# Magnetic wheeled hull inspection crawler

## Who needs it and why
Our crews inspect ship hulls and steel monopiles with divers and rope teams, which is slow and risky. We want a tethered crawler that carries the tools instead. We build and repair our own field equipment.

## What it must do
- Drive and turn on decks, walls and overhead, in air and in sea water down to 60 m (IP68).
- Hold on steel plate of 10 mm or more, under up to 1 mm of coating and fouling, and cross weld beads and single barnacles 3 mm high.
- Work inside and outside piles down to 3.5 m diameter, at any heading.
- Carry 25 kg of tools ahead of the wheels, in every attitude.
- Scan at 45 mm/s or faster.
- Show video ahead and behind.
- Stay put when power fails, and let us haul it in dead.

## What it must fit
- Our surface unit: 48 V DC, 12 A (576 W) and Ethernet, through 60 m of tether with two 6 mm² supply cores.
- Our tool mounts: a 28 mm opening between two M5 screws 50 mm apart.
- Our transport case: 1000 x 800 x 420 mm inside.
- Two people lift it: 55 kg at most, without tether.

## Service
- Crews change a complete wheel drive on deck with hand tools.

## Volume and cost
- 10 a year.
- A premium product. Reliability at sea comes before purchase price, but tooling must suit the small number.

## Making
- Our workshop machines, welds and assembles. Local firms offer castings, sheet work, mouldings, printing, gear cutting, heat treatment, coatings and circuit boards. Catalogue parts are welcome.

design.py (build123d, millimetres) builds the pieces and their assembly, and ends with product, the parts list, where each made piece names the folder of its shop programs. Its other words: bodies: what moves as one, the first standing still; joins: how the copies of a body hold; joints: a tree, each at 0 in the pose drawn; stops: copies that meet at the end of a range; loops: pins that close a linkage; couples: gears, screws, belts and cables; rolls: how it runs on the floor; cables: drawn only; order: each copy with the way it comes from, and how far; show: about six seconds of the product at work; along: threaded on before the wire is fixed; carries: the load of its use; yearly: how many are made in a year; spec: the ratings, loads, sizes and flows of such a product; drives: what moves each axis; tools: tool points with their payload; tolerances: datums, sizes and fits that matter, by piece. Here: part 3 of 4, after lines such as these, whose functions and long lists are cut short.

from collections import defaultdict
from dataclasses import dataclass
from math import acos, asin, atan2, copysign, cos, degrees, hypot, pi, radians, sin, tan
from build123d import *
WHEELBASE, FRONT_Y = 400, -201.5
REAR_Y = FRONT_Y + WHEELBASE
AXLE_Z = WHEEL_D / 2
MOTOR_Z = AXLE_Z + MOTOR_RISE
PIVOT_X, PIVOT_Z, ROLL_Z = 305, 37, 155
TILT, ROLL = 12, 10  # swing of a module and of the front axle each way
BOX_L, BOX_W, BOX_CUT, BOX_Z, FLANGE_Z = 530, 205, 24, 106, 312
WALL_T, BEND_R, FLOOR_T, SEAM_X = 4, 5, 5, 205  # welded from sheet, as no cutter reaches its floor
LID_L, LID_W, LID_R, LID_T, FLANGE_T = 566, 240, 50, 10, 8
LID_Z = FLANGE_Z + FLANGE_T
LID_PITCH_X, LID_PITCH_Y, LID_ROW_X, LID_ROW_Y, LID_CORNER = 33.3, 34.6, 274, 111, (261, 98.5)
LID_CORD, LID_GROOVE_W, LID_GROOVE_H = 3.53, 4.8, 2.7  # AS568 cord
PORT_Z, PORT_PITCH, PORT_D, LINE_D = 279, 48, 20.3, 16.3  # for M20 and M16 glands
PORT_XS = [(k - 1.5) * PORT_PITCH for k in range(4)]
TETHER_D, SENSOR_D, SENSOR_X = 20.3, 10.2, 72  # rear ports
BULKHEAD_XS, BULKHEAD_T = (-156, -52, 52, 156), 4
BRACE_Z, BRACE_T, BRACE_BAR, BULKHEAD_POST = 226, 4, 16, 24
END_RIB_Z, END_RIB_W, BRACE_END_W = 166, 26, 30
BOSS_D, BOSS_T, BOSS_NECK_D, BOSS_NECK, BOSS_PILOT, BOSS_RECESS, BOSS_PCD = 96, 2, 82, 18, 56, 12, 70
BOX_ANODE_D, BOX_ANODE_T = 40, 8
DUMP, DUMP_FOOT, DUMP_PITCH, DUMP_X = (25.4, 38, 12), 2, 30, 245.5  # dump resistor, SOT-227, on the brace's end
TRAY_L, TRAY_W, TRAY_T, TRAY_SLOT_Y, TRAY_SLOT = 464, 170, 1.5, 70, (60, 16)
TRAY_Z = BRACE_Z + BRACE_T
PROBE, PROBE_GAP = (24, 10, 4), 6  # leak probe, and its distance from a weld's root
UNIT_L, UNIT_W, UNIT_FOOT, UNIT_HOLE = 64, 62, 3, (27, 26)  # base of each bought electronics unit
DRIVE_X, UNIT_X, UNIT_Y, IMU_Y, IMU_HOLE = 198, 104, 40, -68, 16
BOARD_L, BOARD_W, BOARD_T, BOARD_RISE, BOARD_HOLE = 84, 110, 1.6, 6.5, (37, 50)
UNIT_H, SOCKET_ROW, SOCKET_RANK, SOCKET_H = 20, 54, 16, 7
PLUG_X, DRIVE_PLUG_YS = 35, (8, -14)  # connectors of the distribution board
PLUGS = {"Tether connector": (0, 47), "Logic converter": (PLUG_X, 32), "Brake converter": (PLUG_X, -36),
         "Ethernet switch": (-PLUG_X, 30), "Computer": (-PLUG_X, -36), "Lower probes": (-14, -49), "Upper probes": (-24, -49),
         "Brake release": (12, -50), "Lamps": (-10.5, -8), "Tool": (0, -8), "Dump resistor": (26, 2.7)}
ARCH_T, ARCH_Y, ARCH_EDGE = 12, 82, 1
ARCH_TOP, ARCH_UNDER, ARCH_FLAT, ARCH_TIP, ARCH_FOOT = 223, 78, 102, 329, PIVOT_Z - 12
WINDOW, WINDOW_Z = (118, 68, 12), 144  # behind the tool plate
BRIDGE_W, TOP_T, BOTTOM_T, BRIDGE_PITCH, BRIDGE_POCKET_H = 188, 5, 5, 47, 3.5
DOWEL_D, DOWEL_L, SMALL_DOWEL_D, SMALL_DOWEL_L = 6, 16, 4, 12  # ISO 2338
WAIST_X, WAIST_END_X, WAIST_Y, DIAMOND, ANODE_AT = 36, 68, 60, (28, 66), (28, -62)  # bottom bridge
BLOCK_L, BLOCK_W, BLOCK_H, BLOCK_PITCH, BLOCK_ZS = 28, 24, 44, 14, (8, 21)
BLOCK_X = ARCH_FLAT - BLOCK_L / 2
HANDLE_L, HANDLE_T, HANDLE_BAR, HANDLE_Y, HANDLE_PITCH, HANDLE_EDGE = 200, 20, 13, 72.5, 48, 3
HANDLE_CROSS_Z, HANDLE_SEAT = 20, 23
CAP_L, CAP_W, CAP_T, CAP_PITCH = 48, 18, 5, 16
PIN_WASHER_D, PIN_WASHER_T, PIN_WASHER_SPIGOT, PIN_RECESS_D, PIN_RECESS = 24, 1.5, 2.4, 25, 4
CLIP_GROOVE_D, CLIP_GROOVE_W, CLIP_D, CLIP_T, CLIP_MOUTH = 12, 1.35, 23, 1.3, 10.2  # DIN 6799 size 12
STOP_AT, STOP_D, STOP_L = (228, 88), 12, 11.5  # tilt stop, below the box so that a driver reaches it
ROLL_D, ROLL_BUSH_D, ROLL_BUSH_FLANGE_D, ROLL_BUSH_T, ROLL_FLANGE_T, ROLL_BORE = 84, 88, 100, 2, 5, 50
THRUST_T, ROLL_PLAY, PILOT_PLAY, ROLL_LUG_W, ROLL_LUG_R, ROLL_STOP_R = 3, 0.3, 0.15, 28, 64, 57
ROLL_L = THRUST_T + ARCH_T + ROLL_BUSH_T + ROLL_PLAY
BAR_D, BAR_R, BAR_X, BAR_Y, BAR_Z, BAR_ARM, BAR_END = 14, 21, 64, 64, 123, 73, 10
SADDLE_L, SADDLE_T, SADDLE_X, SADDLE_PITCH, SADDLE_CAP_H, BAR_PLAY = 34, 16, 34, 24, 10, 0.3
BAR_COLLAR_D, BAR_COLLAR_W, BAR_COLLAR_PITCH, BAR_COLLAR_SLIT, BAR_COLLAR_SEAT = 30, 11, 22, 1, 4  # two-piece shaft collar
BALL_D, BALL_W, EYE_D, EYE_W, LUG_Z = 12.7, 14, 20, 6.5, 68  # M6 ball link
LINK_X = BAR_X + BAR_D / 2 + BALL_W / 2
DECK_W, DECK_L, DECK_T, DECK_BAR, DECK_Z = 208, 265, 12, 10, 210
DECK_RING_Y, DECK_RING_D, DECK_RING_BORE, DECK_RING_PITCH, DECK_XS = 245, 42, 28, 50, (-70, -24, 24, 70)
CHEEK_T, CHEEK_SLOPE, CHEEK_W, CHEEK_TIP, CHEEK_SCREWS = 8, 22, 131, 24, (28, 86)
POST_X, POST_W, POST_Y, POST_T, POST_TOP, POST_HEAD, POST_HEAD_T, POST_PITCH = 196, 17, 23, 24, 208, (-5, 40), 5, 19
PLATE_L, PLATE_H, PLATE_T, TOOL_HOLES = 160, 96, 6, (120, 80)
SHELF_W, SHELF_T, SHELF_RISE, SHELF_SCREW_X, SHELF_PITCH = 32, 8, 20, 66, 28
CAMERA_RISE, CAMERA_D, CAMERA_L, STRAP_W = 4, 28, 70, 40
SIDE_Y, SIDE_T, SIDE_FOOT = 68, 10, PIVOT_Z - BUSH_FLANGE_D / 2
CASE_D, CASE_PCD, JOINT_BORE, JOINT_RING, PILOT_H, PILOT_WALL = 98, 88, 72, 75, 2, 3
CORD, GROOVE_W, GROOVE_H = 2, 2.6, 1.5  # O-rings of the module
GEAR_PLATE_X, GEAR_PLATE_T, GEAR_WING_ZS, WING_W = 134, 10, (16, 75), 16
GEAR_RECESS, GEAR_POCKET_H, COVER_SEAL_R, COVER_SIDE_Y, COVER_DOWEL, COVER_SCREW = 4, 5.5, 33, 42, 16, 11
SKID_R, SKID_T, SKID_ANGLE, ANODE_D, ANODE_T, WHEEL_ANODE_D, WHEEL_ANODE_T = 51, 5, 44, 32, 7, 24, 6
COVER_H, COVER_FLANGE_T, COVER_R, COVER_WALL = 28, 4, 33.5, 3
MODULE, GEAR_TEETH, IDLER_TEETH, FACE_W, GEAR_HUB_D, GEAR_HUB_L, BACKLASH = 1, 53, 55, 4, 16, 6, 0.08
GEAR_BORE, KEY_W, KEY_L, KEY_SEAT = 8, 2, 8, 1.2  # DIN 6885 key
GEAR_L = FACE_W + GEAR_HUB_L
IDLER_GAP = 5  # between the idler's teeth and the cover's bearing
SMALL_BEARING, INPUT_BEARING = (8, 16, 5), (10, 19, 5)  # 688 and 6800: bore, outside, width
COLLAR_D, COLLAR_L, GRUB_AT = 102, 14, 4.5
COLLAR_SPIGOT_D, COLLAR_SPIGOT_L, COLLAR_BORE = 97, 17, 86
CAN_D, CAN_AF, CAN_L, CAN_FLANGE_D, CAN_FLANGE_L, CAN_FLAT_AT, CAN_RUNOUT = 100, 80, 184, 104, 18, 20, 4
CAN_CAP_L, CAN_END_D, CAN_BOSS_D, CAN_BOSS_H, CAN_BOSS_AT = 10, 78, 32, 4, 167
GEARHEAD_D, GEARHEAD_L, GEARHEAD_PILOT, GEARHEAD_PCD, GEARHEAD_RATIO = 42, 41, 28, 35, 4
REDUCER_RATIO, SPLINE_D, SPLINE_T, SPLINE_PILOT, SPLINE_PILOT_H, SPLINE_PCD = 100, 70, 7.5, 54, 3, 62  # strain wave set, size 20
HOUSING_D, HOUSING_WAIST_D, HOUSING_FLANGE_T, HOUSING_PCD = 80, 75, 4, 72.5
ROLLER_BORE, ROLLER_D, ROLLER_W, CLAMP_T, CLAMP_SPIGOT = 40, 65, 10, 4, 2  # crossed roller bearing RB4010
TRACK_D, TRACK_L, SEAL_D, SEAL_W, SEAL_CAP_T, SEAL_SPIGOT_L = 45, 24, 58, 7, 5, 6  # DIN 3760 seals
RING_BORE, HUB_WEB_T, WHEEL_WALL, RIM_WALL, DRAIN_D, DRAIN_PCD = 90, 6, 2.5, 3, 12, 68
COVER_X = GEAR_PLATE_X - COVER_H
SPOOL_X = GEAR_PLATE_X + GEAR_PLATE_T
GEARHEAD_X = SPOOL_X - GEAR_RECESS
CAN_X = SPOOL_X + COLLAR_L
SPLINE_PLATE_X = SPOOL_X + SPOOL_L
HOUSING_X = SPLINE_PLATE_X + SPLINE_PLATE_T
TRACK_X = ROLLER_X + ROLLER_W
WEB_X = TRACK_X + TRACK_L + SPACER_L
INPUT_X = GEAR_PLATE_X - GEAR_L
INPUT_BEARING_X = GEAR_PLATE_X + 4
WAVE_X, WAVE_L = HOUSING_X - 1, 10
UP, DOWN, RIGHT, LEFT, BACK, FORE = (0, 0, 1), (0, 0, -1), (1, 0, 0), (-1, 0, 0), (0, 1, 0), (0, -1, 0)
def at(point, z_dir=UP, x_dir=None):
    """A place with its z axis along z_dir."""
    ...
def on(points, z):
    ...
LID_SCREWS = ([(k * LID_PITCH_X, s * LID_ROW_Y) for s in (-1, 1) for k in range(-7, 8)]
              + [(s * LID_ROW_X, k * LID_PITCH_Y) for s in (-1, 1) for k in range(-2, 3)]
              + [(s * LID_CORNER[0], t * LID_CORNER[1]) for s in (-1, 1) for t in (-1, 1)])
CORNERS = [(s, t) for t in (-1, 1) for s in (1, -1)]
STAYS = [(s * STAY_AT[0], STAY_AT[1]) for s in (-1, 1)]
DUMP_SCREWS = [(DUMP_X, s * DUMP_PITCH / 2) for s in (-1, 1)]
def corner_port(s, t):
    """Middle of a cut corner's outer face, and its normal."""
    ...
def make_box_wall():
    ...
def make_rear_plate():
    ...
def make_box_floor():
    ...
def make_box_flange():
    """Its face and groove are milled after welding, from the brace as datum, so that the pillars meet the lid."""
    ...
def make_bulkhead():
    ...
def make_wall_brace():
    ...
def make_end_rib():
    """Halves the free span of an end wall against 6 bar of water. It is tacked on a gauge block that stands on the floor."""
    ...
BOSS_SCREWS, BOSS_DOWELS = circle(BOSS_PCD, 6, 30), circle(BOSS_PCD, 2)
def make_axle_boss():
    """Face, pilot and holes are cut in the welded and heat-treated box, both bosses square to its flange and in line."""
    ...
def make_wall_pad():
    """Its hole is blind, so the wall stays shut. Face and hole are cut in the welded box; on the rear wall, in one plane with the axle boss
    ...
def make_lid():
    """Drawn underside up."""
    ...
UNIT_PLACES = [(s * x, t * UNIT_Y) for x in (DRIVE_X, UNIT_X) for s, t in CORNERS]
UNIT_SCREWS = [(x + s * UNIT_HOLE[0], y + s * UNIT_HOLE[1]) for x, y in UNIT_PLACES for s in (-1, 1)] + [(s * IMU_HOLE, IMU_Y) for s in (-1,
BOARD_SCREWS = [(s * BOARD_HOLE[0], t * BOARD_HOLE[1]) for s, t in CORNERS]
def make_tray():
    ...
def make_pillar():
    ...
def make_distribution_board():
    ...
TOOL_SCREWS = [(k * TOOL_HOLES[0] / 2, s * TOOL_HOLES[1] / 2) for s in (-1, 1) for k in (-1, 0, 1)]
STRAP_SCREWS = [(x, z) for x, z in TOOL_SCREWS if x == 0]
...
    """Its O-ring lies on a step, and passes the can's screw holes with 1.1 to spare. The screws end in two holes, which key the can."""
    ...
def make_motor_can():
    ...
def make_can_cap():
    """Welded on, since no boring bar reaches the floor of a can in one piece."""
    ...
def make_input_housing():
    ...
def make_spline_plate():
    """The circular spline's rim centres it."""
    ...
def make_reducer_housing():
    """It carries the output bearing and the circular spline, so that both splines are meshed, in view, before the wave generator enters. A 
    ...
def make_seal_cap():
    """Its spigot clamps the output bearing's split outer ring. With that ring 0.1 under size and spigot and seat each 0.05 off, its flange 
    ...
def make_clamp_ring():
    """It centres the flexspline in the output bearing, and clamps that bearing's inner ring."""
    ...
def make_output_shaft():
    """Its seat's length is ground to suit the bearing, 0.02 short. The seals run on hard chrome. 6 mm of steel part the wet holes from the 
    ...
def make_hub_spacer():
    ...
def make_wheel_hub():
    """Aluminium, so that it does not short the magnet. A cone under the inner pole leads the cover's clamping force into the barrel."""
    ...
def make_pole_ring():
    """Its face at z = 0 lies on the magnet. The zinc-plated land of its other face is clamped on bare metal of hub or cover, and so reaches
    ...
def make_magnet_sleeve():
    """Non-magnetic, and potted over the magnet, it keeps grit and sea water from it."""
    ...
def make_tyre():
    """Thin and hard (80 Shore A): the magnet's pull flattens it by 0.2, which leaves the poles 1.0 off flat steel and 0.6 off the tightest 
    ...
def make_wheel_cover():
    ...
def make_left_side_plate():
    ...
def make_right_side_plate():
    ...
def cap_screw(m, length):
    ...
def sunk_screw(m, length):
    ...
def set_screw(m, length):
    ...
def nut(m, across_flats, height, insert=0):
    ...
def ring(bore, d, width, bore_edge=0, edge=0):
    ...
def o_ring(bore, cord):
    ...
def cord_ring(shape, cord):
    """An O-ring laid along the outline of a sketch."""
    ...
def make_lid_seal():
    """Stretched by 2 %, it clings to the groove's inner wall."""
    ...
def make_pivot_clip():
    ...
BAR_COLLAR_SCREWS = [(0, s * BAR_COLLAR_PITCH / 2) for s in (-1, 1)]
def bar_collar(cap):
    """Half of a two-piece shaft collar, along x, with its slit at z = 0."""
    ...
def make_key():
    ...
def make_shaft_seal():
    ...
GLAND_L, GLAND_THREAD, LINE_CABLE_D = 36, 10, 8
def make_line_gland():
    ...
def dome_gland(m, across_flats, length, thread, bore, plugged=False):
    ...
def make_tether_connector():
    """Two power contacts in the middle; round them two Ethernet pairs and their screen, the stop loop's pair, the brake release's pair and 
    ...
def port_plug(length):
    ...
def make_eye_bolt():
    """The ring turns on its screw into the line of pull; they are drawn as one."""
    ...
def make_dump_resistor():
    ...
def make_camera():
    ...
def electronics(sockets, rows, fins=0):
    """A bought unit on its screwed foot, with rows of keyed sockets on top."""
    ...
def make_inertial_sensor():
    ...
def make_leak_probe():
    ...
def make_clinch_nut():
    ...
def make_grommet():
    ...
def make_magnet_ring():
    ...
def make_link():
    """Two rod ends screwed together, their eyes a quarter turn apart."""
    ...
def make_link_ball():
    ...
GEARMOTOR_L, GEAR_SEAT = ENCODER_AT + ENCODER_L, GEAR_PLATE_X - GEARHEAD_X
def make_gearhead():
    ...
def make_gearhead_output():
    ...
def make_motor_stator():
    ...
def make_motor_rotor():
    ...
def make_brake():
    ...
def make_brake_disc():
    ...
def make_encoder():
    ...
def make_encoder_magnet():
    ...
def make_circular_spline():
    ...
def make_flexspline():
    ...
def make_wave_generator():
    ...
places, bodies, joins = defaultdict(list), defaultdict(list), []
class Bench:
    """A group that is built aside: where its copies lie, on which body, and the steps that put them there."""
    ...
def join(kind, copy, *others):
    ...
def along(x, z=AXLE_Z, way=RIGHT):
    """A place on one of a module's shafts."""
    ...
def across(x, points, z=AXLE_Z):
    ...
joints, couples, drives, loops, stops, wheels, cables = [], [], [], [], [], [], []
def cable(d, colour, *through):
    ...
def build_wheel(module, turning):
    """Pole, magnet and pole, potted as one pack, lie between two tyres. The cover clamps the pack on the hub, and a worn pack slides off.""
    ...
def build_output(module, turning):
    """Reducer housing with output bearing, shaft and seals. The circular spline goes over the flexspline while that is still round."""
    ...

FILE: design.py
def build_module(name, frame, carrier):
    """One wheel module. Before it is fitted, it is vacuum tested through the can's gland hole."""
    module = Bench(f"{name} module", f"{name} module", frame)
    turning, shaft, idler, pinion, rotor = (f"{name} {what}" for what in ("wheel", "input", "idler", "pinion", "rotor"))
    idler_z, seal_in = AXLE_Z + IDLER_RISE, GROOVE_H / 2

    def bearing(bench, kind, x, z, body, way):
        return bench.step([bench.lay(f"{kind} bearing outer ring", along(x, z)), bench.lay(f"{kind} bearing inner ring", along(x, z), body)], way)

    def keyed(piece, spot, key_x, z, end_x, way, body):
        module.put("Key", at((key_x, GEAR_BORE / 2 - KEY_SEAT, z), BACK), [(0, 4, 0), (40 * way[0], 0, 0)], body=body)
        copy = module.put(piece, spot, way, body=body)
        module.put("End washer", along(end_x, z, way), way, body=body)
        module.fasten("End screw", [(end_x + way[0], 0, z)], way, body=body)
        return copy

    # Lower shaft line
    plate = module.put("Gear plate", along(GEAR_PLATE_X))
    join("press", plate, *module.fasten("Dowel", across(GEAR_PLATE_X + 8, COVER_DOWELS), LEFT))  # m6 in H7, with retaining compound
    first = bearing(module, "Input", INPUT_BEARING_X, AXLE_Z, shaft, RIGHT)
    input_shaft = module.put("Input shaft", along(INPUT_X), RIGHT, body=shaft)
    module.put("Joint O-ring", along(SPOOL_X - seal_in), RIGHT, 100)
    module.put("Input housing", along(SPOOL_X), RIGHT, 100)
    web = module.aside("spline plate")
    join("press", web.put("Spline plate", along(SPLINE_PLATE_X)),
         web.fasten("Dowel", across(HOUSING_X + HOUSING_FLANGE_T - SMALL_DOWEL_L, HOUSING_DOWEL), RIGHT))  # m6 in H7, with retaining compound
    second = bearing(web, "Input", SPLINE_PLATE_X, AXLE_Z, shaft, LEFT)
    web.put("Joint O-ring", along(SPLINE_PLATE_X + seal_in), LEFT)
    web.put("Joint O-ring", along(HOUSING_X - seal_in), RIGHT)
    module.bring(web, RIGHT)
    wave = keyed("Wave generator", along(HOUSING_X), WAVE_X + WAVE_L / 2, AXLE_Z, WAVE_X + WAVE_L, RIGHT, shaft)
    output, flexspline = build_output(module, turning)
    module.bring(output, RIGHT)  # the generator enters the meshed splines last, while the input shaft is turned; even drag through a turn proves the mesh concentric
    module.fasten("Housing screw", across(HOUSING_X + HOUSING_FLANGE_T, HOUSING_SCREWS), RIGHT, 60)

    # Gearmotor and transfer gears
    motor = module.step([module.lay(piece, along(GEARHEAD_X, MOTOR_Z), body) for piece, body in (
        ("Motor stator", None), ("Motor rotor", rotor), ("Gearhead", None), ("Gearhead output", pinion),
        ("Brake", None), ("Brake disc", rotor), ("Encoder", None), ("Encoder magnet", rotor))], RIGHT, 60)
    module.fasten("Gearhead screw", across(GEAR_PLATE_X, GEARHEAD_SCREWS, MOTOR_Z), LEFT)
    upper = keyed("Transfer gear", along(INPUT_X, MOTOR_Z), INPUT_X + GEAR_L / 2, MOTOR_Z, INPUT_X, LEFT, pinion)
    lower = keyed("Transfer gear", along(INPUT_X), INPUT_X + GEAR_L / 2, AXLE_Z, INPUT_X, LEFT, shaft)
    spindle = module.aside("idler")  # its bearings are pressed on at the bench, by their inner rings; their outer rings then slide into plate and cover
    middle = spindle.put("Idler gear", along(INPUT_X, idler_z), body=idler)
    third = bearing(spindle, "Idler", GEAR_PLATE_X, idler_z, idler, RIGHT)
    fourth = bearing(spindle, "Idler", INPUT_X - IDLER_GAP - SMALL_BEARING[2], idler_z, idler, LEFT)
    module.bring(spindle, LEFT)
    module.put("Joint O-ring", along(SPOOL_X - seal_in, MOTOR_Z), RIGHT, 170)
    module.put("Can collar", along(SPOOL_X, MOTOR_Z), RIGHT, 170)
    module.put("Cover O-ring", along(GEAR_PLATE_X + seal_in), LEFT)
    lid = module.aside("gear cover")
    lid.put("Gear cover", along(COVER_X))
    lid.put("Link lug", at((COVER_X, 0, LUG_Z + LUG_W / 2), DOWN, LEFT), LEFT)
    lid.fasten("Lug screw", [(COVER_X - LUG_FOOT, s * LUG_PITCH / 2, LUG_Z) for s in (-1, 1)], LEFT, 50)
    module.bring(lid, LEFT)
    module.fasten("Case screw", across(GEAR_PLATE_X - COVER_FLANGE_T, CASE_SCREWS), LEFT, 50)
    module.fasten("Cover screw", across(GEAR_PLATE_X - COVER_FLANGE_T, COVER_SCREWS), LEFT, 50)
    module.put("Skid", along(GEAR_PLATE_X - COVER_FLANGE_T - SKID_T), LEFT)
    module.fasten("Skid screw", across(GEAR_PLATE_X - COVER_FLANGE_T - SKID_T, SKID_SCREWS), LEFT, 50)
    module.fasten("Anode", across(SPOOL_X, [MODULE_ANODE_AT]), RIGHT, 20)
    module.fasten("Anode screw", across(SPOOL_X + ANODE_T, [MODULE_ANODE_AT]), RIGHT, 20)
    for (_, inner), journal in ((first, input_shaft), (second, input_shaft), (third, middle), (fourth, middle)):
        join("press", inner, journal)  # k5 journals, drawn at their nominal size

    # Can
    module.put("Can O-ring", along(SPOOL_X + COLLAR_SEAL_AT, MOTOR_Z), RIGHT, 150)
    can = module.aside("can")
    join("weld", can.put("Motor can", along(CAN_X, MOTOR_Z)), can.put("Can cap", along(CAN_X + CAN_L, MOTOR_Z), RIGHT))  # TIG, dressed flush; the can is then aged at 175 C
    gland = Vector(CAN_X + CAN_BOSS_AT, 0, MOTOR_Z + CAN_AF / 2 + CAN_BOSS_H)
    can.fasten("Line gland", [gland], UP)
    module.bring(can, RIGHT, 160)
    for s in (-1, 1):
        module.fasten("Can screw", [(CAN_X + GRUB_AT, s * (COLLAR_SPIGOT_D / 2 + 4), MOTOR_Z)], (0, s, 0))

    # Wheel and side plates
    module.put("Hub spacer", along(TRACK_X + TRACK_L), RIGHT, body=turning)
    wheel, tyres = build_wheel(module, turning)
    module.bring(wheel, RIGHT, 110)
    module.fasten("Hub screw", across(WEB_X + HUB_WEB_T, HUB_SCREWS), RIGHT, 100, turning)
    module.put("Wheel anode", along(WEB_X + HUB_WEB_T), RIGHT, body=turning)
    module.fasten("Centre screw", [(WEB_X + HUB_WEB_T + WHEEL_ANODE_T, 0, AXLE_Z)], RIGHT, 110, turning)
    for s in (-1, 1):
        side, face, out = module.aside(f"side {s + 1}"), s * (SIDE_Y + SIDE_T), (0, s, 0)
        cheek = side.put("Left side plate" if s < 0 else "Right side plate", at((0, face + (SIDE_T if s < 0 else 0), 0), FORE))
        join("press", cheek, side.fasten("Pivot bush", [(PIVOT_X, face, PIVOT_Z)], out))
        join("press", cheek, side.fasten("Pivot washer", [(PIVOT_X, s * (SIDE_Y + PIN_RECESS), PIVOT_Z)], (0, -s, 0)))
        module.bring(side, out)
        module.fasten("Side screw", [(x, face, z) for x, z in SIDE_SCREWS], out)

    joints.append({"name": f"{name} tilt", "type": "hinge", "on": carrier, "moves": module.body,
                   "at": module.point((PIVOT_X, 0, PIVOT_Z)), "axis": module.way(BACK), "holds_by": "load"})
    for body, z in ((turning, AXLE_Z), (shaft, AXLE_Z), (idler, idler_z), (pinion, MOTOR_Z), (rotor, MOTOR_Z)):
        joints.append({"name": body, "type": "hinge", "on": module.body, "moves": body, "at": module.point((SPOOL_X, 0, z)), "axis": list(RIGHT)})
    couples.extend([{"follows": shaft, "drive": turning, "ratio": -REDUCER_RATIO, "between": [wave, flexspline], "unit": True},
                    {"follows": idler, "drive": shaft, "ratio": -GEAR_TEETH / IDLER_TEETH, "between": [middle, lower]},
                    {"follows": pinion, "drive": idler, "ratio": -IDLER_TEETH / GEAR_TEETH, "between": [upper, middle]},
                    {"follows": rotor, "drive": pinion, "ratio": GEARHEAD_RATIO, "between": [motor[1], motor[3]], "unit": True}])
    # The motor's 0.4 N m through 400:1 at half efficiency gives 80 N m, and 0.5 N m (4.4 A) gives 100; the reducer is rated 52 N m, and 107 at peak
    drives.append({"joint": turning, "by": motor[:2], "rated": 52, "peak": 100, "speed": 45, "brake": True})
    wheels.append([turning, *tyres])
    module.gland = gland
    return module


def probe_at(s, t, upper):
    """A leak probe's place in a cut corner: on the floor, or on the wall under the flange. In any attitude, water gathers at one of the eight."""
    point, out = corner_port(s, t)
    inside, run = Vector(point.X, point.Y, 0) - out * WALL_T, (-out.Y, out.X, 0)
    if upper:
        return at(inside + Vector(0, 0, FLANGE_Z - PROBE_GAP - PROBE[1] / 2), tuple(-out), run)
    return at(inside - out * (PROBE_GAP + PROBE[1] / 2) + Vector(0, 0, BOX_Z + FLOOR_T), UP, run)

def build_box():
    box = Bench("box", "box")
    wall = box.put("Box wall", Pos(0, 0, BOX_Z))
    rear = box.put("Rear plate", at((0, BOX_W / 2, BOX_Z), FORE), BACK)
    box.bosses = [box.fasten("Axle boss", [(0, out[1] * BOX_W / 2, ROLL_Z)], out) for out in (FORE, BACK)]
    for plate, boss in zip((wall, rear), box.bosses):  # from inside, round the neck, so that no bead lies against the arch
        join("weld", plate, boss)
    floor = box.put("Box floor", Pos(0, 0, BOX_Z), DOWN)
    join("weld", wall, rear, floor)  # TIG with 4643 filler, which takes the heat treatment
    join("weld", rear, floor)
    join("weld", rear, *box.fasten("Wall pad", [(x, BOX_W / 2, z) for x, z in STAYS], BACK))  # from inside too
    join("weld", floor, box.fasten("Wall pad", [(0, 0, BOX_Z)], DOWN))
    for end in (RIGHT, LEFT):
        join("weld", box.put("End rib", at((0, 0, END_RIB_Z), UP, end), UP, 160), wall)
    for x in BULKHEAD_XS:
        join("weld", box.put("Bulkhead", at((x - BULKHEAD_T / 2, 0, (BOX_Z + FLOOR_T + BRACE_Z) / 2), RIGHT), UP, 220), wall, rear, floor)
    join("weld", box.put("Wall brace", Pos(0, 0, BRACE_Z), UP, 100), wall, rear)
    join("weld", box.put("Box flange", Pos(0, 0, FLANGE_Z), UP), wall, rear)  # a 4 mm fillet inside, and a 2.5 mm one outside, clear of the lid's nuts
    for s, t in CORNERS:
        join("glue", floor, box.put("Leak probe", probe_at(s, t, False), [(-45 * s, -30 * t, 5), (0, 0, 220)]))
        join("glue", wall, box.put("Leak probe", probe_at(s, t, True), [(-30 * s, -30 * t, 0), (0, 0, 40)]))
    for out in (FORE, BACK):
        box.fasten("Camera gland", [(0, out[1] * (BOX_W / 2 + BOSS_T - BOSS_RECESS), ROLL_Z)], out)

    tray, top = box.aside("tray"), TRAY_Z + TRAY_T
    join("press", tray.put("Tray", Pos(0, 0, TRAY_Z)), *tray.step([tray.lay("Board standoff", Pos(x, y, TRAY_Z)) for x, y in BOARD_SCREWS], DOWN),
         *tray.fasten("Clinch nut", on(UNIT_SCREWS, TRAY_Z), DOWN))
    tray.put("Grommet", Pos(0, TRAY_SLOT_Y, TRAY_Z), UP)
    tray.put("Distribution board", Pos(0, 0, top + BOARD_RISE), UP)
    tray.fasten("Board screw", on(BOARD_SCREWS, top + BOARD_RISE + BOARD_T), UP)
    tray.fasten("Servo drive", on(UNIT_PLACES[:4], top), UP)
    for piece, (x, y) in zip(("Brake converter", "Computer", "Logic converter", "Ethernet switch", "Inertial sensor"), UNIT_PLACES[4:] + [(0, IMU_Y)]):
        tray.put(piece, Pos(x, y, top), UP)
    tray.fasten("Unit screw", on(UNIT_SCREWS, top + UNIT_FOOT), UP, 40)
    box.bring(tray, UP, 110)
    box.fasten("Pillar", [(x, 0, top) for x in BULKHEAD_XS], UP, 100)
    box.put("Dump resistor", Pos(DUMP_X, 0, TRAY_Z), [(0, 0, 40), (-20, 0, 0), (0, 0, 70)])  # on heat-sink paste
    box.fasten("Resistor screw", on(DUMP_SCREWS, TRAY_Z + DUMP_FOOT), UP, 100)
    box.fasten("Box anode", [(0, 0, BOX_Z - BOSS_T)], DOWN)
    box.fasten("Box anode screw", [(0, 0, BOX_Z - BOSS_T - BOX_ANODE_T)], DOWN)

    def through_wall(piece, lock, points, out, seal=None):
        if seal:
            box.fasten(seal, [Vector(p) + Vector(out) * GROOVE_H / 2 for p in points], out)
        box.fasten(piece, points, out)
        box.fasten(lock, [Vector(p) - Vector(out) * WALL_T for p in points], tuple(-Vector(out)), 16)

    through_wall("Port gland", "Locknut M20", [(x, -BOX_W / 2, PORT_Z) for x in PORT_XS], FORE)
    through_wall("Tether connector", "Locknut M20", [(0, BOX_W / 2, PORT_Z)], BACK, "Connector O-ring")
    through_wall("Depth sensor", "Locknut M10", [(-SENSOR_X, BOX_W / 2, PORT_Z)], BACK, "Port O-ring")
    through_wall("Test plug", "Locknut M10", [(SENSOR_X, BOX_W / 2, PORT_Z)], BACK, "Port O-ring")
    for point, out in (corner_port(*corner) for corner in CORNERS):
        box.put("Line gland", at(point, tuple(out), UP), out)
        box.put("Locknut M16", at(point - out * WALL_T, tuple(-out), UP), -out, 16)
    return box


def build_tool_frame(outer, face):
    """Deck and cheeks, welded and then screwed to the front outer arch from behind."""
    nose, slope = outer.aside("tool frame"), radians(CHEEK_SLOPE)
    deck = nose.put("Deck", Pos(0, face, DECK_Z))
    for s in (1, -1):  # the front axle's frame is turned half round: s = -1 is the robot's right
        x, z = on_cheek(0, 0 if s > 0 else CHEEK_T)
        join("weld", deck, nose.put("Cheek", at((s * x, face, z), (sin(slope), 0, s * cos(slope)), (s * cos(slope), 0, -sin(slope))), (s, 0, 0)))
    nose.put("Lamp post", at((-POST_X, face + POST_Y, POST_TOP), BACK, LEFT), UP)
    x, z = on_cheek(POST_ALONG, 0)
    nose.fasten("Post screw", [(-x, face + y, z) for y in POST_SCREWS], (sin(slope), 0, -cos(slope)))
    outer.bring(nose, BACK)
    outer.fasten("Nose screw", [(x, ARCH_Y, z) for x, z in NOSE_SCREWS], FORE)


def build_linkage(axle, names):
    """Bottom bridge with the balance bar and its two links. names: the module on each side."""
    under, bar_body = axle.aside("bottom bridge"), f"{axle.name} balance bar"
    under.put("Bottom bridge", at((0, 0, ARCH_UNDER), DOWN, LEFT))
    under.step([under.lay("Bar saddle", at((s * SADDLE_X + SADDLE_T / 2, BAR_Y, BAR_Z), LEFT)) for s in (-1, 1)], UP)
    bar = under.put("Balance bar", Pos(0, BAR_Y, BAR_Z), UP, body=bar_body)
    under.step([under.lay("Saddle cap", at((s * SADDLE_X - SADDLE_T / 2, BAR_Y, BAR_Z), RIGHT)) for s in (-1, 1)], UP)
    under.fasten("Saddle screw", on(SADDLE_SCREWS, BAR_Z + SADDLE_CAP_H), UP, 70)
    under.fasten("Anode", [(-ANODE_AT[0], ANODE_AT[1], ARCH_UNDER - BOTTOM_T)], DOWN)
    under.fasten("Anode screw", [(-ANODE_AT[0], ANODE_AT[1], ARCH_UNDER - BOTTOM_T - ANODE_T)], DOWN)
    joints.append({"name": bar_body, "type": "hinge", "on": axle.body, "moves": bar_body, "at": axle.point((0, BAR_Y, BAR_Z)), "axis": list(RIGHT), "holds_by": "load"})
    for s, name in names.items():
        collar = Vector(s * (SADDLE_X - (SADDLE_T + BAR_PLAY + BAR_COLLAR_W) / 2), BAR_Y, BAR_Z)  # against a saddle, it locates the bar endwise
        join("clamp", bar, under.put("Bar collar", at(collar, DOWN), [(0, 0, -10), (0, -40, 0)], body=bar_body), under.put("Bar collar cap", at(collar), UP, body=bar_body))
        under.fasten("Collar screw", [collar + Vector(*p, BAR_COLLAR_SEAT) for p in BAR_COLLAR_SCREWS], UP, body=bar_body)
        link_body, low, high = f"{name} link", Vector(s * LINK_X, 0, LUG_Z), Vector(s * LINK_X, BAR_Y - BAR_ARM, BAR_Z)
        under.step([under.lay("Link", at(low, tuple(high - low)), link_body), under.lay("Link ball", at(low, BACK), f"{name} module"),
                    under.lay("Link ball", at(high, RIGHT), bar_body)], (s, 0, 0))
        under.fasten("Upper link screw", [high + Vector(s * BALL_W / 2, 0, 0)], (s, 0, 0), 50, bar_body)
        under.fasten("Lock nut", [high - Vector(s * (BALL_W / 2 + BAR_D), 0, 0)], (-s, 0, 0), 20, bar_body)
        joints.append({"name": link_body, "type": "ball", "on": bar_body, "moves": link_body, "at": axle.point(high), "axis": axle.way((high - low).normalized())})
        loops.append({"between": [link_body, f"{name} module"], "type": "ball", "at": axle.point(low), "axis": list(BACK)})
    return under


def build_axle(robot, front):
    """An axle frame, built outward from the box. Its two modules slide in last, and each comes out by its two pins, its stop and its link's screw.

    Before they are anodised, its arches and bridges are screwed together, with a mandrel through each pair of pivot bores, and their dowel holes
    are drilled and reamed through both plates. The bridges' holes are then eased by 0.02, and the four plates stay together as a set.
    """
    name, body = ("front", "front axle") if front else ("rear", "box")
    turned = Rot(0, 0, 180 if front else 0)
    axle = Bench(name, body, Pos(0, FRONT_Y if front else REAR_Y, 0) * turned)
    axle.steps, face, deck = robot.steps, ARCH_Y + ARCH_T, ARCH_TOP + TOP_T
    names = {s: f"{name} {'right' if (s > 0) != front else 'left'}" for s in (1, -1)}

    def dowelled_arch(bench, kind, y, under, over):
        plate = bench.put(f"{name.title()} {kind} arch", at((0, y + ARCH_T, 0), FORE) if front else at((0, y, 0), BACK, LEFT))
        join("press", plate, *bench.fasten("Frame dowel", on(under, ARCH_UNDER - BOTTOM_T + DOWEL_L), DOWN),
             *bench.fasten("Dowel", on(over, deck - SMALL_DOWEL_L), UP))  # m6 in H7, with retaining compound
        return plate

    # Inner arch with top bridge and handle, whose inner screws will lie under the box's flange
    inner, over = axle.aside("inner arch"), axle.aside("top bridge")
    inner_arch = dowelled_arch(inner, "inner", -face, UNDER_DOWELS[:4], TOP_DOWELS[:2])
    inner.step([inner.lay("Corner block", at((s * BLOCK_X, BLOCK_W - ARCH_Y, ARCH_TOP - BLOCK_H), FORE)) for s in (-1, 1)], BACK)
    inner.fasten("Block screw", [(x, -face, z) for x, z in BLOCK_SCREWS], FORE)
    if front:
        join("press", inner_arch, inner.fasten("Roll bush", [(0, -ARCH_Y, ROLL_Z)], BACK))
        heads = inner.fasten("Roll stop", [(x, -ARCH_Y, z) for x, z in ROLL_STOPS], BACK)
    over.put("Top bridge", Pos(0, 0, ARCH_TOP))
    over.put(f"{name.title()} handle", at((0, HANDLE_Y - HANDLE_T / 2, deck), BACK, LEFT), UP)
    if front:
        over.fasten("Front handle screw", [(x, HANDLE_Y, deck + HANDLE_SEAT) for x in HANDLE_XS], UP, 110)
        over.fasten("Lock nut", [(x, HANDLE_Y, ARCH_TOP) for x in HANDLE_XS], DOWN)
    else:
        over.fasten("Rear handle screw", [(x, HANDLE_Y, ARCH_TOP) for x in HANDLE_XS], DOWN)
    inner.bring(over, UP)
    inner.fasten("Bridge screw", on(BRIDGE_SCREWS[:5] + BLOCK_TOP_SCREWS, deck), UP)

    # It rolls on the box's boss, or is dowelled and screwed to it
    boss_face = -face - THRUST_T * front
    on_boss = lambda points, y: [(-x, y, ROLL_Z + z) for x, z in points]
    dowels = [axle.lay("Frame dowel", at(p, BACK), "box") for p in on_boss(BOSS_DOWELS[:1] if front else BOSS_DOWELS, boss_face - DOWEL_L / 2)]
    axle.step(dowels, BACK)
    join("press", robot.bosses[not front], *dowels)  # m6 in H7, with retaining compound
    if front:
        axle.fasten("Thrust ring", [(0, boss_face, ROLL_Z)], BACK, body="box")
        axle.bring(inner, BACK)
        pin = axle.put("Roll pin", at((0, boss_face, ROLL_Z), BACK, LEFT), BACK, body="box")
        axle.fasten("Roll pin screw", on_boss(BOSS_SCREWS, boss_face + ROLL_L + ROLL_FLANGE_T - 6.5), BACK, 40, "box")
        joints.append({"name": "front axle", "type": "hinge", "on": "box", "moves": body,
                       "at": [0, FRONT_Y, ROLL_Z], "axis": list(BACK), "range": [-ROLL, ROLL], "holds_by": "load"})
        stops.extend({"joint": "front axle", "at": s * ROLL, "between": [head, pin]} for s, head in zip((1, -1), heads))
    else:
        axle.bring(inner, BACK)
        axle.fasten("Rear arch screw", on_boss(BOSS_SCREWS, -ARCH_Y), BACK)
        axle.fasten("Stay screw", [(x, -ARCH_Y, z) for x, z in STAYS], BACK)

    # Outer arch with its camera, and with the tool frame or the recovery eyes
    outer, plate = axle.aside("outer arch"), axle.aside("tool plate")
    dowelled_arch(outer, "outer", ARCH_Y, UNDER_DOWELS[4:], TOP_DOWELS[2:])
    plate.put("Tool plate" if front else "Camera strap", at((0, face + PLATE_T, WINDOW_Z), FORE))
    plate.put("Camera", at((0, face, WINDOW_Z + CAMERA_RISE), BACK), FORE)
    if front:
        plate.step([plate.lay("Tool shelf", Pos(0, face + PLATE_T, WINDOW_Z + s * SHELF_RISE - SHELF_T / 2)) for s in (-1, 1)], BACK)
        plate.fasten("Shelf screw", [(x, face, WINDOW_Z + z) for x, z in SHELF_SCREWS], FORE)
        build_tool_frame(outer, face)
    else:
        outer.fasten("Eye bolt", [(x, face, z) for x, z in EYE_BOLTS], BACK)
        outer.fasten("Eye nut", [(x, ARCH_Y, z) for x, z in EYE_BOLTS], FORE)
    outer.bring(plate, BACK, 300)
    outer.fasten("Tool plate screw", [(x, face + PLATE_T, WINDOW_Z + z) for x, z in (TOOL_SCREWS if front else STRAP_SCREWS)], BACK, 50)
    axle.bring(outer, [(0, 0, -TOP_T - 2), (0, 100, 0)])
    axle.fasten("Bridge screw", on(BRIDGE_SCREWS[5:], deck), UP, 20)

    # Modules and linkage
    modules = {s: build_module(names[s], axle.frame * Rot(0, 0, 90 - 90 * s), body) for s in names}
    axle.bring(build_linkage(axle, names), DOWN, 120)
    axle.fasten("Bridge screw", on(UNDER_SCREWS, ARCH_UNDER - BOTTOM_T), DOWN)
    for s, module in modules.items():
        axle.bring(module, (s, 0, 0), 280)
        for t in (-1, 1):
            pivot, out = axle.aside(f"pivot {s + 1}{t + 1}"), (0, t, 0)
            pivot.put("Pivot cap", at((s * PIVOT_X, t * face, PIVOT_Z), out))
            pivot.put("Pivot pin", at((s * PIVOT_X, t * PIN_Y, PIVOT_Z), out), (0, -t, 0))
            pivot.fasten("Pivot screw", [(s * PIVOT_X, t * (face + CAP_T), PIVOT_Z)], out)
            axle.bring(pivot, out, 40)
            axle.fasten("Pivot screw", [(s * PIVOT_X + k * CAP_PITCH, t * (face + CAP_T), PIVOT_Z) for k in (-1, 1)], out)
            axle.put("Pivot clip", at((s * PIVOT_X, t * (PIN_Y - CLIP_T), PIVOT_Z), out, UP), DOWN)
        sleeve = axle.fasten("Stop sleeve", [(s * STOP_AT[0], -SIDE_Y - SIDE_T, STOP_AT[1])], FORE, body=module.body)
        axle.fasten("Stop screw", [(s * STOP_AT[0], -SIDE_Y - SIDE_T - 4.5, STOP_AT[1])], FORE, body=module.body)
        axle.put("Lower link screw", at((s * LINK_X, -s * BALL_W / 2, LUG_Z), (0, -s, 0)), [(0, -28 * s, 0), (0, 0, -90)], body=module.body)
        stops.extend({"joint": f"{names[s]} tilt", "at": t * TILT, "between": [sleeve, inner_arch]} for t in (-1, 1) if s > 0)
    next(j for j in joints if j["moves"] == modules[1].body)["range"] = [-TILT, TILT]
    return axle, modules.values()


robot = build_box()
axles = [build_axle(robot, front) for front in (True, False)]
robot.put("Lid O-ring", Pos(0, 0, LID_Z - LID_GROOVE_H / 2), UP)
robot.put("Lid", at((0, 0, LID_Z + LID_T), DOWN), UP)
for out in (FORE, BACK, LEFT, RIGHT):
    row = [(x, y) for x, y in LID_SCREWS if y * out[1] == LID_ROW_Y or x * out[0] >= LID_CORNER[0]]
    robot.step([robot.lay("Lock nut", at(point, DOWN)) for point in on(row, FLANGE_Z)], [tuple(Vector(out) * 60), (0, 0, 60)])
robot.fasten("Lid screw", on(LID_SCREWS, LID_Z + LID_T), UP, 40)

# ================================================================ Wiring
# Supply: the surface unit (110 to 240 V AC) sends 48 V DC, 12 A, Ethernet, the stop button's loop and a brake release pair down the tether, which ends at the rear connector.
#   Its 12 contacts: 1, 2 supply and return; 3 to 6 Ethernet (100BASE-TX), 7 its screen; 8, 9 stop loop; 10, 11 brake release; 12 spare.
#   The supply is isolated from earth. 60 m of 2 x 6 mm2 leave 44 V at full load; full speed at peak torque needs 41 V.
#   48 V, 12 A: tether connector -> distribution board (15 A fuse) -> stop relay -> four 5 A fuses -> servo drives (4.4 A each at peak torque).
#     The computer holds the four to 8 A together, which is 180 N m; a dry skid turn takes 6.2 A.
#   Towed, the motors make 700 V per m/s, which the drives rectify onto their bus. A chopper on the board lives off that bus, and holds it at 54 to 56 V through the dump resistor (3.6 A).
#     From 80 mm/s its current brakes the wheels until they skid, at 2.5 A and 135 W, so no winch speed lifts the bus further.
#   48 V for the payload, behind a second stop relay, which parts it from that bus: 2 A fuse -> tool port (1.5 A); 1 A fuse -> lamp port (0.6 A).
#   48 V, 0.6 A, ahead of the relays: 1 A fuse -> Ethernet switch, which feeds both cameras and the two data ports by PoE.
#   24 V, 2 A: brake converter, fed behind the second relay through a 2 A fuse and switched by the computer -> diode -> board -> each drive's plug -> brake (0.2 A),
#     so a stop or a lost supply closes all brakes. A guarded switch at the surface feeds the same rail through the release pair and a second diode, for towing.
#   12 V, 4 A: logic converter, fed ahead of the relays through a 2 A fuse -> board -> computer and the drives' logic.
#   5 V, 0.5 A: converter on the board -> watchdog, leak probes.
# Each motor, its brake and its encoder reach their drive by one blue hybrid line (3 x 0.75 mm2, 2 x 0.25 mm2, 10 x 0.14 mm2), which plugs into the gearmotor's tail.
# Its plugs are crimped on once it is through both glands. 230 mm of its cores lie coiled in the can and 290 mm of it stand in a loop outside,
# so a can slides off, with both glands tight, until that plug is free. Each camera has a plug at its tail, and comes out with its plate or strap.
# The drives hang on the computer's CAN bus. The stop button's loop and the watchdog, which the computer's heartbeat keeps closed, lie in series with both relays' coils.
# A wet probe raises an alarm and stops nothing, so that the robot can be driven out of the water.
# Tether data and cameras go to the switch; inertial and depth sensors to the computer; the leak probes, in two chains, to the board. No fan: the walls carry the heat away.
SOCKETS = {"Servo drive": (4, 1), "Brake converter": (3, 1), "Logic converter": (2, 1), "Computer": (6, 1), "Ethernet switch": (5, 2)}  # in a row, and rows
CORES_D = 5
COIL = [((38, -16, 1), (8, -5, -3)), ((65, -19, -21), (5, 5, -6)), ((67, 12, -31), (-4, 9, -1)),
        ((41, 31, -27), (-8, 1, 6)), ((27, 19, -4), (1, -8, 6)), ((42, 0, 9), (7, -3, 6))]  # places from the gearmotor's tail, and headings
LOOP_Z, LOOP_R = 345, 30
TRAY_TOP = TRAY_Z + TRAY_T
BRAKE_UNIT, COMPUTER, LOGIC_UNIT, SWITCH = UNIT_PLACES[4:]


def socket(piece, place, k, row=0):
    """The floor of a unit's socket, counted from the middle of the box outward, and from the rear row forward."""
    count, rows = SOCKETS[piece]
    return Vector(place[0] + copysign(1, place[0]) * (k - (count - 1) / 2) * SOCKET_ROW / count, place[1] + ((rows - 1) / 2 - row) * SOCKET_RANK, TRAY_TOP + UNIT_H)


def plug(x, y):
    return Vector(x, y, TRAY_TOP + BOARD_RISE + BOARD_T)


def arch_over(start, end, z):
    """Waypoints of a lead that rises from start, runs level at z and comes down on end."""
    run = Vector(end.X - start.X, end.Y - start.Y, 0)
    bend, way = min(22, run.length / 2), run.normalized()
    level = [Vector(start.X, start.Y, z) + way * bend] + [Vector(end.X, end.Y, z) - way * bend] * (run.length > 50)
    ends = [[("box", p, w)] + [("box", Vector(p.X, p.Y, z - bend), w)] * (z - bend - p.Z > 5) for p, w in ((start, UP), (end, DOWN))]
    return ends[0] + [("box", p, way) for p in level] + ends[1][::-1]


for axle, modules in axles:
    for module in modules:
        top, tail = Vector(module.point(module.gland)), Vector(module.point((GEARHEAD_X + GEARMOTOR_L, 0, MOTOR_Z)))
        s, t = copysign(1, top.X), copysign(1, top.Y)
        (port, out), end = corner_port(s, t), socket("Servo drive", (s * DRIVE_X, t * UNIT_Y), 3)
        foot, fall = top - Vector(0, 0, GLAND_THREAD), port + out * (GLAND_L + 6 + LOOP_R)
        cable(CORES_D, "grey", (module.body, tail, (s, 0, 0)), (module.body, tail + Vector(s * 8, 0, 0), (s, 0, 0)),
              *[(module.body, tail + Vector(module.way(point)), module.way(way)) for point, way in COIL], (module.body, foot, UP))
        over = Vector(fall.X - top.X, fall.Y - top.Y, 0)
        cable(LINE_CABLE_D, "#1c9fe0", (module.body, foot, UP), (module.body, top + Vector(0, 0, GLAND_L + 2), UP),
              (module.body, (top.X, top.Y, LOOP_Z), UP), ("box", Vector(top.X, top.Y, LOOP_Z + LOOP_R) + over / 2, over), ("box", (fall.X, fall.Y, LOOP_Z - 15), DOWN),
              ("box", port + out * (GLAND_L + 2), -out), ("box", port - out * GLAND_THREAD, -out),
              ("box", end + Vector(s * 14, t * 27, 32), (-s * 0.5, -t, 0.2)), ("box", end + Vector(0, 0, SOCKET_H - 1), DOWN), ("box", end, DOWN))

    # Camera: through the axle boss, then up through the tray's slot
    t = copysign(1, axle.point((0, 0, 0))[1])
    lens, rise = Vector(axle.point((0, ARCH_Y + ARCH_T - CAMERA_L, WINDOW_Z + CAMERA_RISE))), Vector(-12 + 10 * t, TRAY_SLOT_Y - 2, TRAY_Z)
    inward = (0, -t, 0)
    cable(5, "green", (axle.body, lens, inward), ("box", (0, t * (BOX_W / 2 + 20), ROLL_Z), inward), ("box", (0, t * (BOX_W / 2 - BOSS_NECK), ROLL_Z), inward),
          *[("box", (rise.X, 30, ROLL_Z), BACK)] * (t < 0), ("box", (rise.X, rise.Y, ROLL_Z + 28 - 11 * t), UP),
          *arch_over(rise, socket("Ethernet switch", SWITCH, 1.5 - t / 2), 290 - 3 * t))

# Power to each drive, and the CAN bus from drive to drive
drive_sockets = {place: [socket("Servo drive", place, k) for k in range(3)] for place in UNIT_PLACES[:4]}
for (x, y), (power, _, _) in drive_sockets.items():
    cable(6, "black", *arch_over(plug(copysign(PLUG_X, x), DRIVE_PLUG_YS[y < 0]), power, 304))
right_front, left_front, right_rear, left_rear = drive_sockets.values()
for start, end, z in ((socket("Computer", COMPUTER, 4), left_front[1], 280), (left_front[2], left_rear[2], 280),
                      (left_rear[1], right_rear[1], 313), (right_rear[2], right_front[2], 280)):
    cable(4, "violet", *arch_over(start, end, z))

# Feeds from the board, and the converters' outputs back to it
for piece, place in (("Brake converter", BRAKE_UNIT), ("Logic converter", LOGIC_UNIT), ("Computer", COMPUTER), ("Ethernet switch", SWITCH)):
    cable(4, "red", *arch_over(plug(*PLUGS[piece]) + Vector(0, 2, 0), socket(piece, place, 0), 276))
    if "converter" in piece:
        cable(4, "orange", *arch_over(socket(piece, place, 1), plug(*PLUGS[piece]) - Vector(0, 3, 0), 284))

# The chopper's pair, past the pillars to the dump resistor
DUMP_LEAD_Y, DUMP_LEAD_Z = -12, 262
cable(4, "black", ("box", plug(*PLUGS["Dump resistor"]), UP), ("box", (40, DUMP_LEAD_Y / 2, DUMP_LEAD_Z), (1, -0.6, 0)),
      *[("box", (x, DUMP_LEAD_Y, DUMP_LEAD_Z), RIGHT) for x in (62, DUMP_X - 25)], ("box", (DUMP_X, 0, TRAY_Z + DUMP[2]), DOWN))

# Computer to switch and to the brake converter's remote input; inertial and depth sensors
cable(5, "green", *arch_over(socket("Computer", COMPUTER, 3), socket("Ethernet switch", SWITCH, 4, 1), 282))
cable(2, "grey", *arch_over(socket("Computer", COMPUTER, 5), socket("Brake converter", BRAKE_UNIT, 2), 295))
cable(3, "grey", *arch_over(Vector(0, IMU_Y, TRAY_TOP + 12), socket("Computer", COMPUTER, 2), 284))
cable(3, "grey", ("box", (-SENSOR_X, BOX_W / 2 - 14, PORT_Z), FORE), ("box", (-SENSOR_X - 4, 0, PORT_Z), FORE), ("box", socket("Computer", COMPUTER, 1), DOWN))

# The leak probes' two chains, from the left front corner round by the rear
chain = [(-1, -1), (-1, 1), (1, 1), (1, -1)]
lower, upper = ([(probe_at(s, t, high) * Pos(0, 0, PROBE[2])).position for s, t in chain] for high in (False, True))
rear_run, front_run = ([("box", (x, y, END_RIB_Z - 16), way) for x in xs] for y, xs, way in ((50, (-200, 200), RIGHT), (-50, (200, 45), LEFT)))
for start, end in (lower[:2], lower[2:]):
    cable(2, "grey", *arch_over(start, end, END_RIB_Z - 26))
cable(2, "grey", ("box", lower[1], UP), *rear_run, ("box", lower[2], DOWN))
cable(2, "grey", ("box", lower[3], UP), *front_run, ("box", (20, -25, END_RIB_Z - 16), BACK), ("box", (20, TRAY_SLOT_Y, TRAY_Z - 30), UP),
      *arch_over(Vector(20, TRAY_SLOT_Y, TRAY_Z), plug(*PLUGS["Lower probes"]), 272))
leaving = [Vector(-s, -t, 0) for s, t in chain]
for k in range(3):
    run = (upper[k + 1] - upper[k]).normalized()
    cable(2, "grey", ("box", upper[k], leaving[k]), ("box", upper[k] + leaving[k] * 8 + run * 12, run),
          ("box", upper[k + 1] + leaving[k + 1] * 8 - run * 12, run), ("box", upper[k + 1], -leaving[k + 1]))
end = plug(*PLUGS["Upper probes"])
cable(2, "grey", ("box", upper[3], leaving[3]), ("box", (200, end.Y - 12, upper[3].Z), LEFT), ("box", (end.X + 30, end.Y - 6, upper[3].Z), LEFT), ("box", end, DOWN))

# The four front ports: two for data and PoE, one for the lamps, one for the tool
port_ends = [socket("Ethernet switch", SWITCH, 2, 1), socket("Ethernet switch", SWITCH, 0, 1), plug(*PLUGS["Lamps"]), plug(*PLUGS["Tool"])]
for x, end, colour in zip(PORT_XS, port_ends, ("green", "green", "red", "red")):
    run = Vector(end.X - x, end.Y + BOX_W / 2 - 40, 0).normalized()
    cable(6, colour, ("box", (x, -BOX_W / 2, PORT_Z), BACK), ("box", (x, 14 - BOX_W / 2, PORT_Z), BACK),
          ("box", Vector(end.X, end.Y, PORT_Z + 6) - run * 25, run), ("box", end + Vector(0, 0, SOCKET_H), DOWN), ("box", end, DOWN))

# The tether's power with the stop loop, its brake release and its data
inlet = Vector(0, BOX_W / 2 - 16, PORT_Z)
cable(8, "black", ("box", inlet + Vector(3, 0, -3), FORE), ("box", plug(*PLUGS["Tether connector"]), DOWN))
cable(3, "orange", ("box", inlet + Vector(4, 0, 4), FORE), ("box", (12, -25, PORT_Z), FORE), ("box", plug(*PLUGS["Brake release"]), DOWN))
cable(5, "green", ("box", inlet + Vector(-4, 0, 4), FORE), ("box", (-40, 52, PORT_Z + 18), LEFT), ("box", (-90, 44, PORT_Z + 18), LEFT),
      ("box", socket("Ethernet switch", SWITCH, 3), DOWN))


def copies(name, piece):
    return [place * piece for place in places[name]]


if __name__ == "__main__":
    assembly = Compound(children=[
        *copies("Box wall", make_box_wall()),  # Box wall
        *copies("Rear plate", make_rear_plate()),  # Rear plate
        *copies("Box floor", make_box_floor()),  # Box floor
        *copies("Box flange", make_box_flange()),  # Box flange
        *copies("Bulkhead", make_bulkhead()),  # Bulkhead
        *copies("End rib", make_end_rib()),  # End rib
        *copies("Wall brace", make_wall_brace()),  # Wall brace
        *copies("Axle boss", make_axle_boss()),  # Axle boss
        *copies("Wall pad", make_wall_pad()),  # Wall pad
        *copies("Lid", make_lid()),  # Lid
        *copies("Tray", make_tray()),  # Tray
        *copies("Pillar", make_pillar()),  # Pillar
        *copies("Distribution board", make_distribution_board()),  # Distribution board
        *copies("Front outer arch", make_front_outer_arch()),  # Front outer arch
        *copies("Front inner arch", make_front_inner_arch()),  # Front inner arch
        *copies("Rear inner arch", make_rear_inner_arch()),  # Rear inner arch
        *copies("Rear outer arch", make_rear_outer_arch()),  # Rear outer arch
        *copies("Top bridge", make_top_bridge()),  # Top bridge
        *copies("Bottom bridge", make_bottom_bridge()),  # Bottom bridge
        *copies("Corner block", make_corner_block()),  # Corner block
        *copies("Front handle", make_front_handle()),  # Front handle
        *copies("Rear handle", make_rear_handle()),  # Rear handle
        *copies("Pivot cap", make_pivot_cap()),  # Pivot cap
        *copies("Pivot pin", make_pivot_pin()),  # Pivot pin
        *copies("Pivot bush", make_pivot_bush()),  # Pivot bush
        *copies("Pivot washer", make_pivot_washer()),  # Pivot washer
        *copies("Roll bush", make_roll_bush()),  # Roll bush
        *copies("Thrust ring", make_thrust_ring()),  # Thrust ring
        *copies("Roll pin", make_roll_pin()),  # Roll pin
        *copies("Stop sleeve", make_stop_sleeve()),  # Stop sleeve
        *copies("Balance bar", make_balance_bar()),  # Balance bar
        *copies("Bar saddle", make_bar_saddle()),  # Bar saddle
        *copies("Saddle cap", make_saddle_cap()),  # Saddle cap
        *copies("Deck", make_deck()),  # Deck
        *copies("Cheek", make_cheek()),  # Cheek
        *copies("Lamp post", make_lamp_post()),  # Lamp post
        *copies("Tool plate", make_tool_plate()),  # Tool plate
        *copies("Camera strap", make_camera_strap()),  # Camera strap
        *copies("Tool shelf", make_tool_shelf()),  # Tool shelf
        *copies("Gear plate", make_gear_plate()),  # Gear plate
        *copies("Gear cover", make_gear_cover()),  # Gear cover
        *copies("Skid", make_skid()),  # Skid
        *copies("Link lug", make_link_lug()),  # Link lug
        *copies("Transfer gear", make_transfer_gear()),  # Transfer gear
        *copies("Idler gear", make_idler_gear()),  # Idler gear
        *copies("Input shaft", make_input_shaft()),  # Input shaft
        *copies("Can collar", make_can_collar()),  # Can collar
        *copies("Motor can", make_motor_can()),  # Motor can
        *copies("Can cap", make_can_cap()),  # Can cap
        *copies("Input housing", make_input_housing()),  # Input housing
        *copies("Spline plate", make_spline_plate()),  # Spline plate
        *copies("Reducer housing", make_reducer_housing()),  # Reducer housing
        *copies("Seal cap", make_seal_cap()),  # Seal cap
        *copies("Clamp ring", make_clamp_ring()),  # Clamp ring
        *copies("Output shaft", make_output_shaft()),  # Output shaft
        *copies("Hub spacer", make_hub_spacer()),  # Hub spacer
        *copies("Wheel hub", make_wheel_hub()),  # Wheel hub
        *copies("Pole ring", make_pole_ring()),  # Pole ring
        *copies("Magnet sleeve", make_magnet_sleeve()),  # Magnet sleeve
        *copies("Tyre", make_tyre()),  # Tyre
        *copies("Wheel cover", make_wheel_cover()),  # Wheel cover
        *copies("Left side plate", make_left_side_plate()),  # Left side plate
        *copies("Right side plate", make_right_side_plate()),  # Right side plate
        *copies("Lid screw", cap_screw(6, 30)),  # Lid screw
        *copies("Board screw", cap_screw(3, 8)),  # Board screw
        *copies("Unit screw", cap_screw(3, 8)),  # Unit screw
        *copies("Wheel cover screw", cap_screw(5, 30)),  # Wheel cover screw
        *copies("Seal cap screw", cap_screw(3, 12)),  # Seal cap screw
        *copies("Flexspline screw", cap_screw(5, 16)),  # Flexspline screw
        *copies("End screw", cap_screw(3, 8)),  # End screw
        *copies("Spline screw", cap_screw(3, 12)),  # Spline screw
        *copies("Housing screw", cap_screw(4, 20)),  # Housing screw
        *copies("Gearhead screw", sunk_screw(4, 12)),  # Gearhead screw
        *copies("Lug screw", cap_screw(4, 12)),  # Lug screw

        *copies("Case screw", cap_screw(4, 20)),  # Case screw
        *copies("Cover screw", cap_screw(4, 12)),  # Cover screw
        *copies("Skid screw", cap_screw(4, 16)),  # Skid screw
        *copies("Collar screw", cap_screw(4, 12)),  # Collar screw
        *copies("Can screw", set_screw(4, 6)),  # Can screw
        *copies("Hub screw", cap_screw(5, 65)),  # Hub screw
        *copies("Centre screw", cap_screw(6, 80)),  # Centre screw
        *copies("Side screw", sunk_screw(5, 20)),  # Side screw
        *copies("Stop screw", cap_screw(5, 12)),  # Stop screw
        *copies("Nose screw", sunk_screw(4, 20)),  # Nose screw
        *copies("Shelf screw", sunk_screw(4, 16)),  # Shelf screw
        *copies("Post screw", cap_screw(4, 16)),  # Post screw
        *copies("Pivot screw", sunk_screw(5, 12)),  # Pivot screw
        *copies("Block screw", sunk_screw(5, 20)),  # Block screw
        *copies("Roll stop", cap_screw(8, 12)),  # Roll stop
        *copies("Roll pin screw", cap_screw(6, 25)),  # Roll pin screw
        *copies("Rear arch screw", cap_screw(6, 20)),  # Rear arch screw
        *copies("Stay screw", sunk_screw(6, 25)),  # Stay screw
        *copies("Box anode screw", cap_screw(6, 20)),  # Box anode screw
        *copies("Resistor screw", cap_screw(4, 8)),  # Resistor screw
        *copies("Saddle screw", cap_screw(5, 60)),  # Saddle screw
        *copies("Anode screw", cap_screw(5, 12)),  # Anode screw
        *copies("Bridge screw", sunk_screw(4, 12)),  # Bridge screw
        *copies("Lower link screw", cap_screw(6, 25)),  # Lower link screw
        *copies("Upper link screw", cap_screw(6, 40)),  # Upper link screw
        *copies("Tool plate screw", sunk_screw(6, 16)),  # Tool plate screw
        *copies("Front handle screw", cap_screw(6, 35)),  # Front handle screw
        *copies("Rear handle screw", cap_screw(6, 16)),  # Rear handle screw
        *copies("Lock nut", nut(6, 10, 5.2, 1.8)),  # Lock nut
        *copies("Eye nut", nut(10, 16, 8.4)),  # Eye nut
        *copies("Locknut M20", nut(20, 26, 4)),  # Locknut M20
        *copies("Locknut M16", nut(16, 20, 4)),  # Locknut M16
        *copies("Locknut M10", nut(10, 14, 4)),  # Locknut M10
        *copies("End washer", ring(3.2, 12, 1)),  # End washer
        *copies("Dowel", ring(0, SMALL_DOWEL_D, SMALL_DOWEL_L, 0, 0.4)),  # Dowel
        *copies("Frame dowel", ring(0, DOWEL_D, DOWEL_L, 0, 0.6)),  # Frame dowel
        *copies("Pivot clip", make_pivot_clip()),  # Pivot clip
        *copies("Bar collar", bar_collar(False)),  # Bar collar
        *copies("Bar collar cap", bar_collar(True)),  # Bar collar cap
        *copies("Key", make_key()),  # Key
        *copies("Clinch nut", make_clinch_nut()),  # Clinch nut
        *copies("Grommet", make_grommet()),  # Grommet
        *copies("Board standoff", ring(3, 4.2, TRAY_T + BOARD_RISE)),  # Board standoff
        *copies("Input bearing outer ring", ring(13.3, *INPUT_BEARING[1:], 0, 0.3)),  # Input bearing outer ring
        *copies("Input bearing inner ring", ring(INPUT_BEARING[0], 12.9, INPUT_BEARING[2], 0.3)),  # Input bearing inner ring
        *copies("Idler bearing outer ring", ring(11, *SMALL_BEARING[1:], 0, 0.3)),  # Idler bearing outer ring
        *copies("Idler bearing inner ring", ring(SMALL_BEARING[0], 10.6, SMALL_BEARING[2], 0.3)),  # Idler bearing inner ring
        *copies("Output bearing outer ring", ring(52.2, ROLLER_D, ROLLER_W, 0, 0.3)),  # Output bearing outer ring
        *copies("Output bearing inner ring", ring(ROLLER_BORE, 52, ROLLER_W, 0.3)),  # Output bearing inner ring
        *copies("Shaft seal", make_shaft_seal()),  # Shaft seal
        *copies("Joint O-ring", o_ring(JOINT_RING, CORD)),  # Joint O-ring
        *copies("Connector O-ring", o_ring(23, CORD)),  # Connector O-ring
        *copies("Port O-ring", o_ring(13, CORD)),  # Port O-ring
        *copies("Can O-ring", o_ring(90, CORD)),  # Can O-ring
        *copies("Seal cap O-ring", o_ring(62, 1.5)),  # Seal cap O-ring
        *copies("Cover O-ring", cord_ring(obround(COVER_SEAL_R, 0), CORD)),  # Cover O-ring
        *copies("Lid O-ring", make_lid_seal()),  # Lid O-ring
        *copies("Line gland", make_line_gland()),  # Line gland
        *copies("Port gland", dome_gland(20, 27, 37, 10, 13, True)),  # Port gland
        *copies("Camera gland", dome_gland(12, 15, 22, 8, 5.5)),  # Camera gland
        *copies("Tether connector", make_tether_connector()),  # Tether connector
        *copies("Depth sensor", port_plug(14)),  # Depth sensor
        *copies("Test plug", port_plug(10)),  # Test plug
        *copies("Eye bolt", make_eye_bolt()),  # Eye bolt
        *copies("Anode", ring(5.5, ANODE_D, ANODE_T, 0, 1)),  # Anode
        *copies("Wheel anode", ring(6.6, WHEEL_ANODE_D, WHEEL_ANODE_T, 0, 1)),  # Wheel anode
        *copies("Box anode", ring(6.6, BOX_ANODE_D, BOX_ANODE_T, 0, 1)),  # Box anode
        *copies("Dump resistor", make_dump_resistor()),  # Dump resistor
        *copies("Camera", make_camera()),  # Camera
        *copies("Servo drive", electronics(*SOCKETS["Servo drive"])),  # Servo drive
        *copies("Brake converter", electronics(*SOCKETS["Brake converter"], 9)),  # Brake converter
        *copies("Logic converter", electronics(*SOCKETS["Logic converter"], 9)),  # Logic converter
        *copies("Computer", electronics(*SOCKETS["Computer"], 9)),  # Computer
        *copies("Ethernet switch", electronics(*SOCKETS["Ethernet switch"])),  # Ethernet switch
        *copies("Inertial sensor", make_inertial_sensor()),  # Inertial sensor
        *copies("Leak probe", make_leak_probe()),  # Leak probe
        *copies("Magnet ring", make_magnet_ring()),  # Magnet ring
        *copies("Link", make_link()),  # Link
        *copies("Link ball", make_link_ball()),  # Link ball
        *copies("Gearhead", make_gearhead()),  # Gearhead
        *copies("Gearhead output", make_gearhead_output()),  # Gearhead output
        *copies("Motor stator", make_motor_stator()),  # Motor stator
        *copies("Motor rotor", make_motor_rotor()),  # Motor rotor
        *copies("Brake", make_brake()),  # Brake
        *copies("Brake disc", make_brake_disc()),  # Brake disc
        *copies("Encoder", make_encoder()),  # Encoder
        *copies("Encoder magnet", make_encoder_magnet()),  # Encoder magnet
        *copies("Circular spline", make_circular_spline()),  # Circular spline
        *copies("Flexspline", make_flexspline()),  # Flexspline
        *copies("Wave generator", make_wave_generator()),  # Wave generator
    ])

ALLOY, SHEET, STAINLESS, ACETAL = "aluminium 6061-T6", "aluminium 5052-H32", "stainless steel 316", "acetal (POM)"
BENDING = "aluminium 6061-T4"  # the wall's temper when it is bent; the welded box is solution treated and aged to T6 as one
DARK, LID, GREY, YELLOW = "#434446 anodised aluminium", "#6c7178 anodised aluminium", "#77756f anodised aluminium", "#c9b212 anodised aluminium"
BRIGHT, STEEL, BLACK = "aluminium", "stainless steel", "black plastic"
GEARMOTOR = "flat brushless motor 48 V 150 W 0.4 N m with 4:1 planetary gearbox, 24 V spring brake 0.2 N m and encoder"
REDUCER, ROLLER, LINK = "high-torque strain wave reducer set size 20, 100:1", "crossed roller bearing RB4010", "ball link M6, two rod ends"
TOOL_POINT = [0, FRONT_Y - ARCH_Y - ARCH_T - DECK_RING_Y, DECK_Z + DECK_T]  # the deck's ring


def made(folder, material, finish, **more):
    return {"folder": folder, "material": material, "finish": finish, **more}


def standard(name):
    return {"bought": name, "material": STAINLESS, "finish": STEEL} if name.startswith("ISO") else {"bought": name}


def high_tensile(name):
    """Class 12.9, as the reducer's maker asks; these screws lie in grease, behind the seals."""
    return {"bought": name, "material": "alloy steel 42CrMo4", "finish": "blackened steel"}


def seal(name):
    return {"bought": name, "material": "rubber NBR"}
